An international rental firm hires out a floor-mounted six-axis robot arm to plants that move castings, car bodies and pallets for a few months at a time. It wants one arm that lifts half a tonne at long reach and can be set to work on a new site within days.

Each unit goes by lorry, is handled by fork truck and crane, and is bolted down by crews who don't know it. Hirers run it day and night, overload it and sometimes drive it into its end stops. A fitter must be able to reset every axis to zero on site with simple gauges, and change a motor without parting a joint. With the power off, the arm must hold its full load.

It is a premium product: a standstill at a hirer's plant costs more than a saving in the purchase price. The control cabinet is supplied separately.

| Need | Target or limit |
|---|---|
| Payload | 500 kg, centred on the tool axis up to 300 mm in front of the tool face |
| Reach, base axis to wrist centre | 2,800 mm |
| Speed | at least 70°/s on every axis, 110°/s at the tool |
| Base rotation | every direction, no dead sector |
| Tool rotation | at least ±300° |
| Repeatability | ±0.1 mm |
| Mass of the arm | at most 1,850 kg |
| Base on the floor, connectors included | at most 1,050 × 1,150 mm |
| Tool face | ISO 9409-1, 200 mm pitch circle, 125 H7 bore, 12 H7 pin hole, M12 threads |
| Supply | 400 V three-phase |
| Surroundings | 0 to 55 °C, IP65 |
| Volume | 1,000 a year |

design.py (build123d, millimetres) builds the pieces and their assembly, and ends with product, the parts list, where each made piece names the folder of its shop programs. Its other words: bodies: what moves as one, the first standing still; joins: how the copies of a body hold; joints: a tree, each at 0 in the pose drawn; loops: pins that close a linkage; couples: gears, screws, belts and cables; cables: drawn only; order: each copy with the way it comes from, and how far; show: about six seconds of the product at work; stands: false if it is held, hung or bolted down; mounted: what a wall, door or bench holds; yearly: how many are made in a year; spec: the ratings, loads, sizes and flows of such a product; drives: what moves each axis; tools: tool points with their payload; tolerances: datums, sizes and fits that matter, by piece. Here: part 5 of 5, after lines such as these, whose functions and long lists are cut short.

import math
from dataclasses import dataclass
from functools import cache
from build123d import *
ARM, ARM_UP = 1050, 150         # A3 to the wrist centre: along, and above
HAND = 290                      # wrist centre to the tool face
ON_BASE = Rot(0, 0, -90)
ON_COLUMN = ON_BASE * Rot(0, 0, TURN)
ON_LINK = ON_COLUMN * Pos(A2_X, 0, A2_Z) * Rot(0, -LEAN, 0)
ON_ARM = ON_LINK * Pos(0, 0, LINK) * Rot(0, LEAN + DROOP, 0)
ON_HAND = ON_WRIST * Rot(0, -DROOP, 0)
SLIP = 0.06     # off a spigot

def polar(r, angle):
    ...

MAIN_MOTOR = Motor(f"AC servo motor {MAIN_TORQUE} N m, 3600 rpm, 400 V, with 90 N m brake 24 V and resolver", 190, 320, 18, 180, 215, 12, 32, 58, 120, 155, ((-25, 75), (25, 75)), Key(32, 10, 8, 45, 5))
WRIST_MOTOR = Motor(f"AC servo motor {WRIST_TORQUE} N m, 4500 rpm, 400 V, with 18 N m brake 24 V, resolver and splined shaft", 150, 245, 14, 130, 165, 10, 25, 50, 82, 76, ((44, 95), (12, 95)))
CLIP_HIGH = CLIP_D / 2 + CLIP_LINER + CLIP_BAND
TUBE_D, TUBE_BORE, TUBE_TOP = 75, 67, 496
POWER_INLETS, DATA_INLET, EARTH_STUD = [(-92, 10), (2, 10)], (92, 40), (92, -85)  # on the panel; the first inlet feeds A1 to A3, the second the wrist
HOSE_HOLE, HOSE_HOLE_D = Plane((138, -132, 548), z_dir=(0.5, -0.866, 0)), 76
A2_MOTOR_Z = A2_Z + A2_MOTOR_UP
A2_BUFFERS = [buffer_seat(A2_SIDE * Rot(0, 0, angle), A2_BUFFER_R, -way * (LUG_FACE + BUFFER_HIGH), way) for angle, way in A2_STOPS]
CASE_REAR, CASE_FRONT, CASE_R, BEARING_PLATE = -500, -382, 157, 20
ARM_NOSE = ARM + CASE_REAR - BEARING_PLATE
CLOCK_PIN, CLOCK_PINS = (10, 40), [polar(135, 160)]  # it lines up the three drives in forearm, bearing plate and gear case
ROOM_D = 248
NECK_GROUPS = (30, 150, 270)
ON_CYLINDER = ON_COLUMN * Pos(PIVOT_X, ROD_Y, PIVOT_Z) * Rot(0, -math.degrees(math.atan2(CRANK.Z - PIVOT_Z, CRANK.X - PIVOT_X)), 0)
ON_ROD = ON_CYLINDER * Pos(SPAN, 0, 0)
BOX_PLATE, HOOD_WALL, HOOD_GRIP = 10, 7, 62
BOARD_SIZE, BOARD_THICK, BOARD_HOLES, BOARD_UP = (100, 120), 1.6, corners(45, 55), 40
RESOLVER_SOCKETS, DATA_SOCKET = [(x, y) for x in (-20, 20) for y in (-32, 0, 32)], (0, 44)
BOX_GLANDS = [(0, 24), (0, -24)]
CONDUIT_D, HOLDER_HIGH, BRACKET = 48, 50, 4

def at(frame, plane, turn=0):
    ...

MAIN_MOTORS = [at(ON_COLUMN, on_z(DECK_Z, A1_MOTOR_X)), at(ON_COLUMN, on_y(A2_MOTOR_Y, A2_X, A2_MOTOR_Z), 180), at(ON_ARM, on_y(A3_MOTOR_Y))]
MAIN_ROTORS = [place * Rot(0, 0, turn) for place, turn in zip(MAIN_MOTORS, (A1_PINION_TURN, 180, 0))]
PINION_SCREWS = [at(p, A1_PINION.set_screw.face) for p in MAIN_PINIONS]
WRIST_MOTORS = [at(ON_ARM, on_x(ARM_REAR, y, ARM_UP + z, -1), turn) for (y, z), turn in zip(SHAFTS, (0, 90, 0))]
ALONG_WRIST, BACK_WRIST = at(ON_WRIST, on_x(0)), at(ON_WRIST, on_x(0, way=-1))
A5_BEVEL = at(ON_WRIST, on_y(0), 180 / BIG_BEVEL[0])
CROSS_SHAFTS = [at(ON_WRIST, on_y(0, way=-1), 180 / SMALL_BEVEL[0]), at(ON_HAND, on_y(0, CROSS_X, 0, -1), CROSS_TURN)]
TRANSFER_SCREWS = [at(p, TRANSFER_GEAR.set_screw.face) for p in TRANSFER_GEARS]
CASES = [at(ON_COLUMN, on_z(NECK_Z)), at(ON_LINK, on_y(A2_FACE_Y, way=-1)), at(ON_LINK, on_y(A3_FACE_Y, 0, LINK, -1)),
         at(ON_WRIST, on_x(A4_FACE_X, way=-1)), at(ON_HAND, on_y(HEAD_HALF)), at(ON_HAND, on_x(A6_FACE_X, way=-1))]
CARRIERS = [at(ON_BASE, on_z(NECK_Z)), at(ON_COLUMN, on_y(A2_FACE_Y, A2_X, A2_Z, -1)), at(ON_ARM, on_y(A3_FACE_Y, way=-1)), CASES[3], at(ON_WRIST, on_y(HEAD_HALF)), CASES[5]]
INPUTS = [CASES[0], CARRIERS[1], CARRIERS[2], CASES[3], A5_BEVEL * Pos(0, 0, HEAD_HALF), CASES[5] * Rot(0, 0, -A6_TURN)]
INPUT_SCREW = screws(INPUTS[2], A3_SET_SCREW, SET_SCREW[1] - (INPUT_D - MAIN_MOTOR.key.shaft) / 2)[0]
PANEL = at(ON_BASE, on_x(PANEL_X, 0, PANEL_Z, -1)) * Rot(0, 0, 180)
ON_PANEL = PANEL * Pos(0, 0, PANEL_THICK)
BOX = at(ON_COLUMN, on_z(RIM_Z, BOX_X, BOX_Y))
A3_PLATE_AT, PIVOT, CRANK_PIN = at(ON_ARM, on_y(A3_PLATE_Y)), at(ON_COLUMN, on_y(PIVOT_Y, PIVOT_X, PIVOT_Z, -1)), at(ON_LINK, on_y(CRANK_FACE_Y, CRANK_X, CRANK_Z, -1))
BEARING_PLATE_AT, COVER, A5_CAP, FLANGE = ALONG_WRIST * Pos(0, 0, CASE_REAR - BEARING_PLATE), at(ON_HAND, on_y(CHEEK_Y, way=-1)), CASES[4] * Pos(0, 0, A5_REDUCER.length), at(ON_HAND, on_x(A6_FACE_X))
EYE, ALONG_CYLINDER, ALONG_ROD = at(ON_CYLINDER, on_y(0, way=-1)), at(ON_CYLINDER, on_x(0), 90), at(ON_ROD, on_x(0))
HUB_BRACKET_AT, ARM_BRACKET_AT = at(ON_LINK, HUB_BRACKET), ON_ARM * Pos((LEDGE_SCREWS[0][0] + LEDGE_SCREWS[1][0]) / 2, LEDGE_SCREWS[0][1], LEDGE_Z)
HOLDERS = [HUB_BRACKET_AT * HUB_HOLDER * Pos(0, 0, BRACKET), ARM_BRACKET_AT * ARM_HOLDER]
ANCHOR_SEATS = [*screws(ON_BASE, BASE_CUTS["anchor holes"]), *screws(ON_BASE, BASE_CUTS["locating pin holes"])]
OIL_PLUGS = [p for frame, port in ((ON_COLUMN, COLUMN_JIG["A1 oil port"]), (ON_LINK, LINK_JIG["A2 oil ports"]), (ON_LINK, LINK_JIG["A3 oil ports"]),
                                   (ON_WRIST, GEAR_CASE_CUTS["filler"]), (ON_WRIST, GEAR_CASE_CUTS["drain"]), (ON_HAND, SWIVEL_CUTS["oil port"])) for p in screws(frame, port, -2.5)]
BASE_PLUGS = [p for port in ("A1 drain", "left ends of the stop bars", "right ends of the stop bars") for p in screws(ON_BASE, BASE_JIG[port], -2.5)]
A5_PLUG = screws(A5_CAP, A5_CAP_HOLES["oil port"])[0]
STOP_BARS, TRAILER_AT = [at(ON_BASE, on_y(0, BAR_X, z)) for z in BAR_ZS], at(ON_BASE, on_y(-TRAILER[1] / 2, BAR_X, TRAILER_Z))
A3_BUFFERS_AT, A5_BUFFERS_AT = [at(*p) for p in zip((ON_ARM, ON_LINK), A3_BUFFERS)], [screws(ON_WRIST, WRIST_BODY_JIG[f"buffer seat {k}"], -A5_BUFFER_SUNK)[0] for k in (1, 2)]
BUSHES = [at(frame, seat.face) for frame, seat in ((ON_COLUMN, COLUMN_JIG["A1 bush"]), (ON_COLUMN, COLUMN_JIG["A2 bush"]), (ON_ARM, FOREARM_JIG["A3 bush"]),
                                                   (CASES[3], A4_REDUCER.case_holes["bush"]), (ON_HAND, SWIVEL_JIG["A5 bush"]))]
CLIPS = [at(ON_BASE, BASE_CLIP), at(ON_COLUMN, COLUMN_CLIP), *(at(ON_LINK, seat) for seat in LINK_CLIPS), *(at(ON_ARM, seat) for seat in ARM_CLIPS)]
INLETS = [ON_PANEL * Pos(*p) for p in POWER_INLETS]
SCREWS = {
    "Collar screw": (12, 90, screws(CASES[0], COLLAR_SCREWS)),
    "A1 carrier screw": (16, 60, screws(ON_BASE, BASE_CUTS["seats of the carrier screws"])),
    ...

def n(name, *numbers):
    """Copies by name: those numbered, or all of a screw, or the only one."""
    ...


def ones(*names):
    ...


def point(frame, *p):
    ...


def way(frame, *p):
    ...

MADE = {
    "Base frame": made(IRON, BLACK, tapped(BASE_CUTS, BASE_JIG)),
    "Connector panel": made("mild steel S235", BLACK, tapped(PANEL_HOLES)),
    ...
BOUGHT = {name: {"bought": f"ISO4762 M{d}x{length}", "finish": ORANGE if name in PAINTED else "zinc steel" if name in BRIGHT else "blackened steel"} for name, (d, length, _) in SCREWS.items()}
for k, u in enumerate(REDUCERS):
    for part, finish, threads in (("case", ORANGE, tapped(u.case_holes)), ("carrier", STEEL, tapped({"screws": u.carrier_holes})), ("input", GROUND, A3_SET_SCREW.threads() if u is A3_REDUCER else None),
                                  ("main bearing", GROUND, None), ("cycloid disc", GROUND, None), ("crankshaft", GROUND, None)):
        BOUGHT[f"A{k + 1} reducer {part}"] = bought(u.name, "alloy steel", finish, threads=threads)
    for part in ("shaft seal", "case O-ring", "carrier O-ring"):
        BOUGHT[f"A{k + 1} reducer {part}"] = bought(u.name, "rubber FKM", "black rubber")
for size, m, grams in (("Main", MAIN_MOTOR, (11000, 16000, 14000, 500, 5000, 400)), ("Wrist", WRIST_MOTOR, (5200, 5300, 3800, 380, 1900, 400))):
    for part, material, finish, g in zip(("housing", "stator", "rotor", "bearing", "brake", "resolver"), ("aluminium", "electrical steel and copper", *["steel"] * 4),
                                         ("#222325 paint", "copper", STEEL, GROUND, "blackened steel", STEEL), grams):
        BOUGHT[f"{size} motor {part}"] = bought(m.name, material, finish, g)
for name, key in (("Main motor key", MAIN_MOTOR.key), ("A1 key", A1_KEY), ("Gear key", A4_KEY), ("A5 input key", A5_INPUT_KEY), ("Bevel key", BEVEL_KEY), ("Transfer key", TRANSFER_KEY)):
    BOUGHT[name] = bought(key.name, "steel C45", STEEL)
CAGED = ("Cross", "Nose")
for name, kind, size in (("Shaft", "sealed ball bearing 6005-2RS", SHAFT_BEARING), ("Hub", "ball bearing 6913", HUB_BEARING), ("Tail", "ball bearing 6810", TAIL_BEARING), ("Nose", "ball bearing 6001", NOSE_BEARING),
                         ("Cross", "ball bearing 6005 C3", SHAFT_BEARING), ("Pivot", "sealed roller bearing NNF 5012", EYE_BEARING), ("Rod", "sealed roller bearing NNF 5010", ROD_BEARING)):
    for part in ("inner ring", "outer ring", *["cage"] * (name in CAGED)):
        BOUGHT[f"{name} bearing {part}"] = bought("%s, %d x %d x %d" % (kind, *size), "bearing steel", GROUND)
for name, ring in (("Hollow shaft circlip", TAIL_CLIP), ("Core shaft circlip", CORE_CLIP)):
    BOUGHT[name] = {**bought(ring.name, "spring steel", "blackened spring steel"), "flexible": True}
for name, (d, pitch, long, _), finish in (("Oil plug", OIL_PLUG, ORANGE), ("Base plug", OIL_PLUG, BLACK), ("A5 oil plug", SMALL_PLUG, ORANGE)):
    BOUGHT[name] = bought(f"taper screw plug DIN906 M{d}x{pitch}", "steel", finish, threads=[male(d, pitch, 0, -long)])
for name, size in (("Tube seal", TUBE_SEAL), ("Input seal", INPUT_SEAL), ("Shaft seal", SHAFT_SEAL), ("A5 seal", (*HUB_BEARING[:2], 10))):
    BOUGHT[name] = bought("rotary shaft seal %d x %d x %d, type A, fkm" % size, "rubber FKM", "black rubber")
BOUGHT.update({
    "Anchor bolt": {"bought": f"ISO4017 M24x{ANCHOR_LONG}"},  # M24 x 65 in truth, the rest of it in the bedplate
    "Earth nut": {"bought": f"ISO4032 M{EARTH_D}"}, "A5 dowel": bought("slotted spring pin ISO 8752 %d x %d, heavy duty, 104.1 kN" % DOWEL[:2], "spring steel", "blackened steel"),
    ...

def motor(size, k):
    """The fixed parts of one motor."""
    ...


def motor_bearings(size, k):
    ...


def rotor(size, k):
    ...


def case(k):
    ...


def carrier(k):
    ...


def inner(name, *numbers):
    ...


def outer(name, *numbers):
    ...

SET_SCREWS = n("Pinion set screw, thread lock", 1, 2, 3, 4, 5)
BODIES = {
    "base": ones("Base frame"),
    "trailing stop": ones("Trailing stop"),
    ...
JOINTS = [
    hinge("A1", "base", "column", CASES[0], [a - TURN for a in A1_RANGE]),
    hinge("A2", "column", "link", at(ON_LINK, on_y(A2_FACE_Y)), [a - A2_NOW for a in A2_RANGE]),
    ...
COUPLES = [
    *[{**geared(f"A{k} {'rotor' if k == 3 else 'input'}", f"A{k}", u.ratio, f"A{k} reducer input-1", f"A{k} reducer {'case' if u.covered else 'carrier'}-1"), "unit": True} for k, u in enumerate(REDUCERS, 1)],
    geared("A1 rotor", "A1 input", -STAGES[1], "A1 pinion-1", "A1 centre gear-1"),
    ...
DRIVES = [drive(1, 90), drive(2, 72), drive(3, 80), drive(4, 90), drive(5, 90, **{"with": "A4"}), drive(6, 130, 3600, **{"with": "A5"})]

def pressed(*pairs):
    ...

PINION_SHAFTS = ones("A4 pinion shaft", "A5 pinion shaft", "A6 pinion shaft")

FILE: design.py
JOINS = pressed(
    (n("Cable tube"), n("Base frame")), (n("A1 buffer", 1, 2, 3, 4), n("Stop bar", 1, 1, 2, 2)),
    (n("Tube seal") + n("Zeroing bush", 1, 2), n("Rotating column")), (n("Input seal") + n("Zeroing bush", 3), n("Forearm")), (n("Zeroing bush", 4), n("A4 reducer case")),
    (ones("A1 centre gear", "A1 key"), n("A1 reducer input")),
    (n("Main motor key", 1, 2, 3), n("Main motor rotor", 1, 2, 3)),
    (inner("Shaft", *range(1, 7)), PINION_SHAFTS * 2),
    # The rear bearings are tight on their shafts only: their outer rings slide into the H7 seats of the bearing plate, whose floors keep them.
    (outer("Shaft", 1, 2, 3), n("A4 gear case")), (n("Shaft seal", 1, 2, 3) + n("Bearing plate dowel"), n("Bearing plate")),
    (ones("A4 gear", "Gear key"), n("A4 reducer input")),
    (ones("A5 gear", "A5 driving bevel gear") + n("Gear key", 2, 3) + n("Needle bearing", 1, 2) + inner("Tail"), n("A5 hollow shaft")),
    (ones("A6 gear", "A6 bevel gear", "Bevel key") + n("Gear key", 4) + inner("Shaft", 7) + inner("Nose"), n("A6 core shaft")), (outer("Nose"), n("Head cap")),
    (inner("Hub", 1, 2, 3), ones("A5 driving bevel gear", "A5 driven bevel gear", "Bearing sleeve")),
    (outer("Hub", 1, 2) + outer("Tail") + ones("Head cap", "Bearing sleeve") + n("A5 dowel", 1, 2) + n("A5 buffer", 1, 2), n("Wrist body")),
    (ones("A5 input key", "A5 driven bevel gear"), n("A5 reducer input")), (n("Bevel key", 4) + n("A6 bevel gear", 4), n("A6 reducer input")),
    *[([f"Transfer key-{k}", f"A6 bevel gear-{k + 1}", f"Bevel key-{k + 1}"] + inner("Cross", 2 * k - 1, 2 * k), n("Cross shaft", k)) for k in (1, 2)],
    *[(outer("Cross", 2 * k - 1, 2 * k), n("Bearing sleeve", k)) for k in (1, 2)],
    # The A5 support bearing is tight on its sleeve, and floats in the H7 seat of the swivel housing.
    (n("A5 seal") + n("Bearing sleeve", 2) + n("Zeroing bush", 5), n("Swivel housing")),
    (inner("Pivot") + outer("Pivot") + outer("Rod") + inner("Rod") + n("Rod seal"), ones("Pivot pin", "Cylinder eye", "Rod eye", "Crank pin", "Gland")),
) + [["Cylinder barrel-1", "Cylinder eye-1", "weld"], ["Cylinder barrel-1", "Manifold-1", "weld"], ["Bellows-1", "Cylinder barrel-1", "press"], ["Hose clip-1", "Bellows-1", "clamp"]]


def put(copies, frame=None, direction=(0, 0, 1), travel=150):
    return {"put": copies, **({"from": way(frame, *direction), "travel": travel} if frame else {})}


def screw_in(name, *numbers, further=5):
    _, length, places = SCREWS[name]
    return put(n(name, *numbers), places[(numbers or (1,))[0] - 1], travel=length + further)


def group(name, *steps):
    return {"group": name, "steps": list(steps)}


def key_in(copy, shaft):
    return put([copy], shaft, SIDE, 15)


def bearing(name, *numbers):
    return inner(name, *numbers) + outer(name, *numbers) + n(f"{name} bearing cage", *numbers) * (name in CAGED)


def reducer(k):
    """The input gear of A3 goes in with its motor."""
    return case(k) + carrier(k) + n(f"A{k} reducer input") * (k != 3)


def motor_unit(size, k):
    unit = put(motor(size, k) + motor_bearings(size, k) + rotor(size, k)[:1])
    key = [key_in(f"Main motor key-{k}", MAIN_ROTORS[k - 1])] * (size == "Main")
    gear, screw, place = (f"A{k} pinion", SET_SCREWS[k - 1], PINION_SCREWS[k - 1]) if k < 3 else ("A3 reducer input", SET_SCREWS[4], INPUT_SCREW)
    pinion = [put(n(gear), MAIN_ROTORS[k - 1], BACK, 60), put([screw], place, travel=12)] * (size == "Main")
    return group(f"{size.lower()} motor {k}", unit, *key, *pinion)


def fit_motor(size, k, travel=450):
    return [put([f"@{size.lower()} motor {k}"], (MAIN_MOTORS if size == "Main" else WRIST_MOTORS)[k - 1], travel=travel), screw_in(f"{size} motor screw", *range(4 * k - 3, 4 * k + 1))]


def cartridge(k):
    shaft = CROSS_SHAFTS[k - 1]
    return group(f"cross shaft {k}", put(n("Bearing sleeve", k)), put(bearing("Cross", 2 * k - 1), shaft, BACK, 20), put(bearing("Cross", 2 * k), shaft, travel=20), put(n("Cross shaft", k), shaft),
                 key_in(f"Bevel key-{k + 1}", shaft), key_in(f"Transfer key-{k}", shaft), put(n("A6 bevel gear", k + 1), shaft, BACK, 40),
                 *[put(bearing("Hub", 3), shaft, travel=70)] * (k == 1))


def fit_each(name, places, *numbers, travel=25):
    return [put(n(name, k), places[k - 1], travel=travel) for k in numbers or range(1, len(places) + 1)]


def fit_clip(k, *way_out):
    return [{"put": n("Harness clip", k), "path": [way(CLIPS[k - 1], 0, 0, 10), *way_out]}, screw_in("Clip screw, thread lock", k)]


BACK, SIDE = (0, 0, -1), (1, 0, 0)
ANCHOR_BOLTS = n("Anchor bolt", *range(1, len(ANCHOR_SEATS) + 1))
# The A1 motor's flange, the bearing plate, the wrist cover, the panel and the heads of the A5 carrier screws are bedded in flange sealant, which is not drawn
ORDER = [
    # the base lies on a stand, with its underside open, until the column is screwed on
    put(n("Base frame")), put(n("Cable tube"), ON_BASE, travel=60), *fit_clip(1, way(ON_BASE, 0, 0, -250)),
    put(n("Trailing stop") + n("A1 buffer", 1, 2, 3, 4), ON_BASE), put(n("Stop bar", 1, 2), STOP_BARS[0], travel=360), *fit_each("Base plug", BASE_PLUGS),
    group("A1 gearing", put(reducer(1)), key_in("A1 key-1", INPUTS[0]), put(n("A1 centre gear"), ON_BASE, travel=50)),
    group("column", put(n("Rotating column")), *fit_each("Zeroing bush", BUSHES, 1, 2), *fit_clip(2, way(ON_COLUMN, -130, 90, 0), way(ON_COLUMN, 0, 0, 450)), put(n("Tube seal"), ON_BASE, BACK, 100), put(["@A1 gearing"], ON_BASE, BACK), screw_in("Collar screw")),
    put(["@column"], ON_BASE, travel=250), screw_in("A1 carrier screw"),
    *[{"put": n(name, k + 1), "path": [[0, 0, 60], [round(seat.position.X), round(seat.position.Y), 0]]} for k, seat in enumerate(ANCHOR_SEATS) for name in ("Anchor washer", "Anchor bolt")],
    motor_unit("Main", 1), *fit_motor("Main", 1), *fit_each("A2 buffer", [at(ON_COLUMN, face) for face in A2_BUFFERS]),
    group("link", put(n("Link arm")), *fit_each("A3 buffer", A3_BUFFERS_AT, 2), *fit_clip(3), *fit_clip(4), put(reducer(2), CASES[1], BACK), screw_in("A2 case screw"), put(reducer(3), CASES[2], BACK), screw_in("A3 case screw")),
    put(["@link"], CARRIERS[1], travel=400), screw_in("A2 carrier screw"), motor_unit("Main", 2), *fit_motor("Main", 2),
    group("forearm", put(n("Forearm")), put(n("Input seal"), CARRIERS[2], travel=30), *fit_each("A3 buffer", A3_BUFFERS_AT, 1), *fit_each("Zeroing bush", BUSHES, 3), *fit_clip(5), *fit_clip(6)),
    put(["@forearm"], CARRIERS[2], BACK, 400), put(n("Thrust ring"), CARRIERS[2], BACK, 250), screw_in("A3 carrier screw"),
    put(n("A3 motor plate"), A3_PLATE_AT), screw_in("Motor plate screw"), motor_unit("Main", 3), *fit_motor("Main", 3, 550),
    # the wrist is built on a bench
    group("A5 shaft", put(n("A5 hollow shaft")), put(n("Needle bearing", 1), BACK_WRIST, travel=60), put(n("Needle bearing", 2), ALONG_WRIST, travel=60), key_in("Gear key-3", ALONG_WRIST),
          put(n("A5 driving bevel gear"), ALONG_WRIST, travel=50), put(bearing("Hub", 1), BACK_WRIST, travel=450)),
    group("A6 shaft", put(n("A6 core shaft")), key_in("Bevel key-1", ALONG_WRIST), put(n("A6 bevel gear"), ALONG_WRIST, travel=110)),
    group("head cap", put(n("Head cap")), put(bearing("Nose"), BACK_WRIST, travel=20)),
    group("A5 bevel", put(n("A5 driven bevel gear")), put(bearing("Hub", 2), A5_BEVEL, travel=30)),
    group("A4 gearing", put(reducer(4)), *fit_each("Zeroing bush", BUSHES, 4)),
    group("A5 gearing", put(reducer(5)), key_in("A5 input key-1", INPUTS[4])),
    group("A6 gearing", put(reducer(6)), key_in("Bevel key-4", INPUTS[5]), put(n("A6 bevel gear", 4), INPUTS[5], travel=50)),
    cartridge(1), cartridge(2),
    group("swivel", put(n("Swivel housing")), *fit_each("Zeroing bush", BUSHES, 5), put(n("A5 seal"), CROSS_SHAFTS[0], travel=80)),
    group("gear case", put(n("A4 gear case")), *[put(bearing("Shaft", k), BACK_WRIST, travel=100) for k in (1, 2, 3)]),
    *[group(f"A{k} pinion", put(n(f"A{k} pinion shaft")), put(bearing("Shaft", k), BACK_WRIST, travel=80)) for k in (4, 5, 6)],
    group("bearing plate", put(n("Bearing plate")), put(n("Shaft seal", 1, 2, 3), BACK_WRIST, travel=20)),
    group("wrist", put(n("Wrist body")), *fit_each("A5 buffer", A5_BUFFERS_AT), put(["@A5 shaft"], ALONG_WRIST, travel=560),
          put(bearing("Tail"), BACK_WRIST, travel=200), put(n("Hollow shaft circlip"), BACK_WRIST, travel=200), put(["@A4 gearing"], BACK_WRIST, travel=250),
          *[{"put": n("Neck screw", *range(8 * k + 1, 8 * k + 9)), "path": [way(ALONG_WRIST, 0, 0, 50), way(ALONG_WRIST, *polar(200, angle), 0)]} for k, angle in enumerate(NECK_GROUPS)],
          put(["@A6 shaft"], ALONG_WRIST, travel=600), put(["@A5 bevel"], A5_BEVEL, travel=60),
          put(["@gear case"], BACK_WRIST), key_in("Gear key-1", ALONG_WRIST), put(n("A4 gear"), BACK_WRIST), key_in("Gear key-2", ALONG_WRIST), put(n("A5 gear"), BACK_WRIST),
          # an anvil backs the core shaft's nose until its bearing is on, and its rear end for the head cap
          put(n("Core shaft circlip"), BACK_WRIST, travel=40), key_in("Gear key-4", ALONG_WRIST), put(n("A6 gear"), BACK_WRIST), put(n("Core shaft shim"), BACK_WRIST, travel=30),
          put(bearing("Shaft", 7), BACK_WRIST, travel=30), put(["@head cap"], ALONG_WRIST, travel=20),
          *[put([f"@A{k} pinion"], BACK_WRIST) for k in (4, 5, 6)],  # the A4 pinion slides through the tooth gaps of the A5 wheel
          put(["@bearing plate"], BACK_WRIST), put(n("Bearing plate dowel"), BACK_WRIST, travel=40), screw_in("Bearing plate screw")),
    put(["@wrist"], ALONG_WRIST), screw_in("A4 case screw"),
    put(["@swivel"], ON_HAND, SIDE, 250), put(["@cross shaft 1"], CROSS_SHAFTS[0]), put(["@cross shaft 2"], CROSS_SHAFTS[1]),
    put(n("A5 dowel", 1, 2), CARRIERS[4], travel=60), put(["@A5 gearing"], CASES[4]), screw_in("A5 case screw"), screw_in("A5 carrier screw"), put(n("A5 cap"), A5_CAP, travel=20), screw_in("A5 cap screw"),
    put(["@A6 gearing"], FLANGE), screw_in("A6 case screw"), put(n("Tool flange"), FLANGE, travel=30), screw_in("Flange screw"),
    *[step for k in (1, 2) for step in (put(n("Transfer gear", k), COVER, travel=50), put([SET_SCREWS[k + 1]], TRANSFER_SCREWS[k - 1], travel=12))],
    put(n("Wrist cover"), COVER, travel=50), screw_in("Cover screw"),
    *[step for k in (1, 2, 3) for step in (put(n("Connecting shaft", k), BACK_WRIST, travel=850), motor_unit("Wrist", k), *fit_motor("Wrist", k))],
    # the counterbalance
    group("gland", put(n("Gland")), put(n("Rod seal"), ALONG_CYLINDER, BACK, 20), put(n("Gland seal"), ALONG_CYLINDER, BACK, 20)),
    group("bellows", put(n("Bellows")), put(n("Hose clip"), ALONG_ROD, BACK, 20)),
    group("rod eye", put(n("Rod eye")), put(bearing("Rod"), EYE, BACK, 60)),
    group("rod", put(n("Piston rod")), put(n("Piston"), ALONG_ROD, BACK, 50), put(n("Piston seal"), ALONG_ROD, BACK, 30),
          put(["@gland"], ALONG_ROD, travel=250), put(["@bellows"], ALONG_ROD, travel=250), put(["@rod eye"], ALONG_ROD, travel=40)),
    group("counterbalance", put(n("Cylinder barrel")), put(n("Manifold"), ALONG_CYLINDER), put(n("Cylinder eye"), ALONG_CYLINDER, BACK, 20), put(bearing("Pivot"), EYE, travel=80), put(n("Pivot spacer"), EYE, BACK, 30),
          put(["@rod"], ALONG_ROD, travel=500), put(n("Crank spacer", 1), EYE, BACK, 20), put(n("Crank spacer", 2), EYE, travel=20),
          put(n("Accumulator", 1, 2), ALONG_CYLINDER, BACK, 20), put(n("Accumulator", 3) + n("Safety valve"), ALONG_CYLINDER, travel=20),
          put(n("Pressure gauge"), ON_CYLINDER, BACK, 20), put(ones("Filling valve", "Breather", "Grease nipple"), ON_CYLINDER, travel=20)),
    {"put": ["@counterbalance"], "path": [way(ON_CYLINDER, -150, 0, 0), way(ON_CYLINDER, 0, -200, 0)]},
    put(n("Pivot pin"), PIVOT, travel=200), put(n("Crank pin"), CRANK_PIN), screw_in("Crank pin screw, thread lock"), put(n("Pivot cap"), PIVOT, travel=20), screw_in("Pivot cap screw, thread lock"),
    # electrics and plugs
    group("box", put(n("Box plate")), put(n("Cable gland", 1, 2), BOX, BACK, 20), put(n("Standoff", 1, 2, 3, 4), BOX, travel=20), put(n("Box seal"), BOX, travel=60),
          put(n("Resolver board"), BOX, travel=30), screw_in("Board screw", further=60), put(n("Box hood"), BOX)),
    put(["@box"], BOX, travel=60), screw_in("Box screw", further=40),
    group("hub holder", put(n("Hub bracket")), put(n("Conduit holder", 1), HOLDERS[0], travel=20), screw_in("Holder screw, thread lock", 1, 2)),
    {"put": ["@hub holder"], "path": [way(HUB_BRACKET_AT, 0, 0, 8), way(HUB_BRACKET_AT, 0, -95, 0), way(HUB_BRACKET_AT, 0, 0, 200)]}, screw_in("Bracket screw, thread lock", 1, 2),
    put(n("Arm bracket"), ARM_BRACKET_AT, travel=30), screw_in("Bracket screw, thread lock", 3, 4), put(n("Conduit holder", 2), HOLDERS[1], travel=20), screw_in("Holder screw, thread lock", 3, 4),
    group("panel", put(n("Connector panel")), put(ones("Main power inlet", "Wrist power inlet", "Data inlet", "Earth stud"), PANEL, travel=40), put(n("Earth nut"), PANEL, BACK, 20), screw_in("Inlet screw")), put(["@panel"], PANEL, travel=60), screw_in("Panel screw, thread lock"),
    *fit_each("Oil plug", OIL_PLUGS), put(n("A5 oil plug"), A5_PLUG, travel=15),
]


def via(body, frame, *stations):
    """Points of a cable's way on one body: x, y, z and, where it matters, the direction."""
    return [(body, Vector(point(frame, *s[:3])), Vector(way(frame, *s[3:])).normalized() if s[3:] else None) for s in stations]


def headed(path):
    return [(body, p, heading or ((path[k + 1][1] - p).normalized() + (p - path[k - 1][1]).normalized()).normalized()) for k, (body, p, heading) in enumerate(path)]


def strand(path, radius, angle):
    """One lead of a bundle, beside the bundle's middle."""
    side, out = Vector(0.3, 0.2, 1), []
    for body, p, heading in headed(path):
        side = (side - heading * side.dot(heading)).normalized()
        u, v = polar(radius, angle)
        out.append((body, p + side * u + heading.cross(side) * v, heading))
    return out


def back(path):
    return [(body, p, heading and -heading) for body, p, heading in path[::-1]]


def cable(d, path, finish="black rubber"):
    return {"d": d, "finish": finish, "through": [[body, [round(v, 1) for v in p], [round(v, 3) for v in heading]] for body, p, heading in headed(path)]}


def clipped(body, k, heading=1):
    return via(body, CLIPS[k - 1], (0, 0, CLIP_HIGH, 0, heading, 0))


UP, DOWN = (0, 0, 1), (0, 0, -1)
# From its clip the bundle lies in a loose turn in the base, so that the twist of A1 spreads over 1.1 m of it.
RISER = (clipped("base", 1) + via("base", ON_BASE, (-110, 75, 140), (20, 140, 90, 1, 0, 0), (140, 40, 75, 0, -1, 0), (70, -70, 100, -1, 0, 0.5), (4, -36, 175), (0, 0, 270, *UP))
         + via("column", ON_COLUMN, (0, 0, TUBE_TOP, *UP)))
CONDUIT = (via("column", ON_COLUMN * HOSE_HOLE.location, (0, 0, -60, *UP), (0, 0, 6, *UP)) + via("column", ON_COLUMN, (290, -215, 572))
           + via("link", ON_LINK, (-104, -240, -92), (-34, -240, 0)) + via("link", HOLDERS[0], (0, 0, HOLDER_HIGH, 0, 1, 0))
           + via("link", ON_LINK, (-16, -262, 300), (0, -310, 650), (0, -345, 960), (-22, -351, 1072)) + clipped("link", 3) + via("link", ON_LINK, (-84, -354, 1220), (-72, -362, 1298))
           + clipped("link", 4) + via("link", ON_LINK, (60, -395, 1334))
           + via("forearm", ON_ARM, (180, -404, 160)) + via("forearm", HOLDERS[1], (0, 0, HOLDER_HIGH, 0, -1, 0), (0, -22, HOLDER_HIGH, 0, -1, 0)))
UNDER_ARM = CONDUIT + via("forearm", ON_ARM, (372, -184, 90), (338, -128, 12)) + clipped("forearm", 5, -1) + via("forearm", ON_ARM, (276, 116, 0), (225, 174, 80))
DATA_END = via("base", ON_PANEL * Pos(*DATA_INLET), (0, 0, -16, *DOWN))
ALONG_ARM = via("forearm", ON_ARM, (100, 190, 150)) + clipped("forearm", 6, -1)
TO_MOTORS = [via("forearm", ON_ARM, (160, 205, 62)), via("forearm", ON_ARM, (-260, 186, 172)),
             via("forearm", ON_ARM, (-225, 176, 60), (-298, 106, -56), (-312, -30, -68), (-314, -116, 10)), via("forearm", ON_ARM, (-220, 180, 96), (-320, 122, 36))]

def plug(axis, k):
    """The power plug (0) or the resolver plug (1) of an axis's motor."""
    m, place = (MAIN_MOTOR, MAIN_MOTORS[axis - 1]) if axis < 4 else (WRIST_MOTOR, WRIST_MOTORS[axis - 4])
    return via("column" if axis < 3 else "forearm", place, (*m.plug(k), *UP))


def beyond_column(axis, k):
    """From inside the column to a motor's plug."""
    if axis == 1:
        return via("column", ON_COLUMN, (-24, 50 * k - 22, 660, *UP)) + plug(axis, k)
    if axis == 2:
        y, z = 76, A2_MOTOR_Z + 10 - 20 * k
        return via("column", ON_COLUMN, (110, y - 10, z - 60), (215, y, z, 1, 0, 0), (295, y, z, 1, 0, 0), (378, 170, z)) + plug(axis, k)
    aside = Vector(way(ON_ARM, 0, 4, 12)) * k
    run = strand(UNDER_ARM + (ALONG_ARM if axis > 3 else []) + TO_MOTORS[axis - 3][:1] + plug(axis, k), (11, 19)[k], 90 * axis + 45 * k)[:-2]
    return run + [(body, p + aside, None) for body, p, _ in TO_MOTORS[axis - 3]] + plug(axis, k)


def from_box(socket, k):
    """From a socket of the board, round its edge and down through a gland, to the right of the A1 motor."""
    x, y = socket
    side, top = 1 if x >= 0 else -1, BOX_PLATE + BOARD_UP + 10
    gx, gy = Vector(BOX_GLANDS[k % 2]).X + polar(5, 45 * k)[0], BOX_GLANDS[k % 2][1] + polar(5, 45 * k)[1]
    return (via("column", BOX, (x, y, top, *UP), ((x + side * 58) / 2, y, top + 24, side, 0, 0), (side * 58, y, top - 2, *DOWN), (side * 31, (y + gy) / 2, 32), (gx, gy, 4, *DOWN), (gx, gy, -30, *DOWN))
            + via("column", ON_COLUMN, (-292, -108 - 7 * (k % 2), 770 - 4 * k), (-190, -118 - 7 * (k % 2), 700 - 4 * k), (-60, -112 - 7 * (k % 2), 650 - 4 * k)))


def power_lead(axis):
    turn = via("column", ON_COLUMN, (38, -4, 550 + 4 * axis)) if axis > 2 else via("column", ON_COLUMN, (30, 30, 620)) if axis == 2 else []
    d, radius, angle = (18, 10.5, 120 * axis) if axis < 4 else (12.5, 17.6, 120 * axis + 60)
    return cable(d, strand(via("base", INLETS[axis > 3], (0, 0, -24, *DOWN)) + RISER, radius, angle) + turn + beyond_column(axis, 0))


def resolver_lead(axis):
    turn = [(20, -70, 600), (30, 10, 580)] if axis == 1 else [(40, -40, 660)] if axis == 2 else [(10, -60, 610 - 4 * axis), (66, -34, 552 + 2 * axis)]
    return cable(6.5, from_box(RESOLVER_SOCKETS[axis - 1], axis) + via("column", ON_COLUMN, *turn) + beyond_column(axis, 1))


# Supply rails, all from the cabinet, which is left out:
#   400 V three-phase from six servo drives: by the main inlet A1 to A3, 35 A (90 A peak) on 4 x 10 mm2; by the wrist inlet A4 to A6, 15 A (34 A peak) on 4 x 2.5 mm2; leads for 90 C, each with its earth core.
#   24 V for the brakes, 1.8 A each on A1 to A3 and 0.9 A on A4 to A6, from the drives' brake outputs, on 2 x 1 mm2 in the same leads. They close without power.
#   24 V, 0.4 A for the resolver board, with its RS-485 pair, by the data inlet.
# Each motor's resolver and winding sensor reach their socket on the board by a screened eight-core lead.
# The emergency stop is in the cabinet: its two channels take the drives' torque off and drop the brakes.
CABLES = [
    cable(CONDUIT_D, CONDUIT, "black plastic"),
    *[lead(axis) for axis in range(1, 7) for lead in (power_lead, resolver_lead)],
    cable(6.5, DATA_END + strand(DATA_END + RISER, 21.5, 25)[1:] + via("column", ON_COLUMN, (-8, -50, 590)) + back(from_box(DATA_SOCKET, 0))),
    *[cable(7, via("base", ON_PANEL, (*EARTH_STUD, -14, *DOWN), ((EARTH_STUD[0] + x) / 2 + 10, -66, -80), (x + 15, y - 42, -24, *UP)), "green plastic") for x, y in POWER_INLETS],
]


def register(face, wall, size, dowel):
    """A spigot or its register, and the dowel hole that clocks it: a point on the joint's face, one on the wall, and one on the hole's axis."""
    return {"general": "ISO 2768-mK", "datums": [face, wall], "features": [{"at": wall, "size": size}, {"at": dowel, "d": CLOCK_PIN[0], "position": 0.05}]}


PIN_Y, PIN_Z = CLOCK_PINS[0]
TOLERANCES = {
    "Forearm": register([ARM_NOSE, CASE_R - 10, ARM_UP], [ARM_NOSE - 3, ROOM_D / 2, ARM_UP], "H7", [ARM_NOSE - 5, PIN_Y, ARM_UP + PIN_Z]),
    "A4 gear case": register([CASE_REAR, 0, ROOM_D / 2 + 3], [CASE_REAR + 3, 0, ROOM_D / 2], "H7", [CASE_REAR + 5, PIN_Y, PIN_Z]),
    "Bearing plate": register([0, ROOM_D / 2 + 3, 0], [0, (ROOM_D - SLIP) / 2, -2], "h7", [PIN_Y, PIN_Z, BEARING_PLATE / 2]),
}

product = {
    "name": "Six-axis heavy-duty industrial robot arm, 500 kg payload",
    "yearly": 1000,
    "pieces": {**{name: {"folder": name.lower().replace(" ", "_"), **entry} for name, entry in MADE.items()}, **BOUGHT},
    "bodies": BODIES,
    "joins": JOINS,
    "joints": JOINTS,
    "loops": [{"between": ["rod", "link"], "at": point(ON_ROD, 0, 0, 0), "axis": way(ON_ROD, 0, 1, 0)}],
    "couples": COUPLES,
    "drives": DRIVES,
    "tools": [{"on": "Tool flange-1", "at": point(ON_HAND, HAND, 0, 0), "payload_kg": 500}],
    "cables": CABLES,
    "order": ORDER,
    "show": [{"move": {"A1": -70, "A2": 60, "A3": -45, "A5": 75}, "seconds": 1.5},
             {"move": {"A2": 15, "A3": -55, "A4": 90, "A5": 40, "A6": -120}, "seconds": 1.3},
             {"move": {"A1": 40, "A2": 75, "A3": -75, "A4": -20, "A5": 100, "A6": 240}, "seconds": 2},
             {"move": {"A1": 0, "A2": 0, "A3": 0, "A4": 0, "A5": 0, "A6": 0}, "seconds": 1.7}],
    "stands": False,
    "tolerances": TOLERANCES,
    "mounted": n("Base frame") + ANCHOR_BOLTS,
    "spec": {"grams": 1671000, "volts": 400, "ip": 65, "celsius": [0, 55], "mates": [["Tool flange-1", "PCD 200"]]},
}
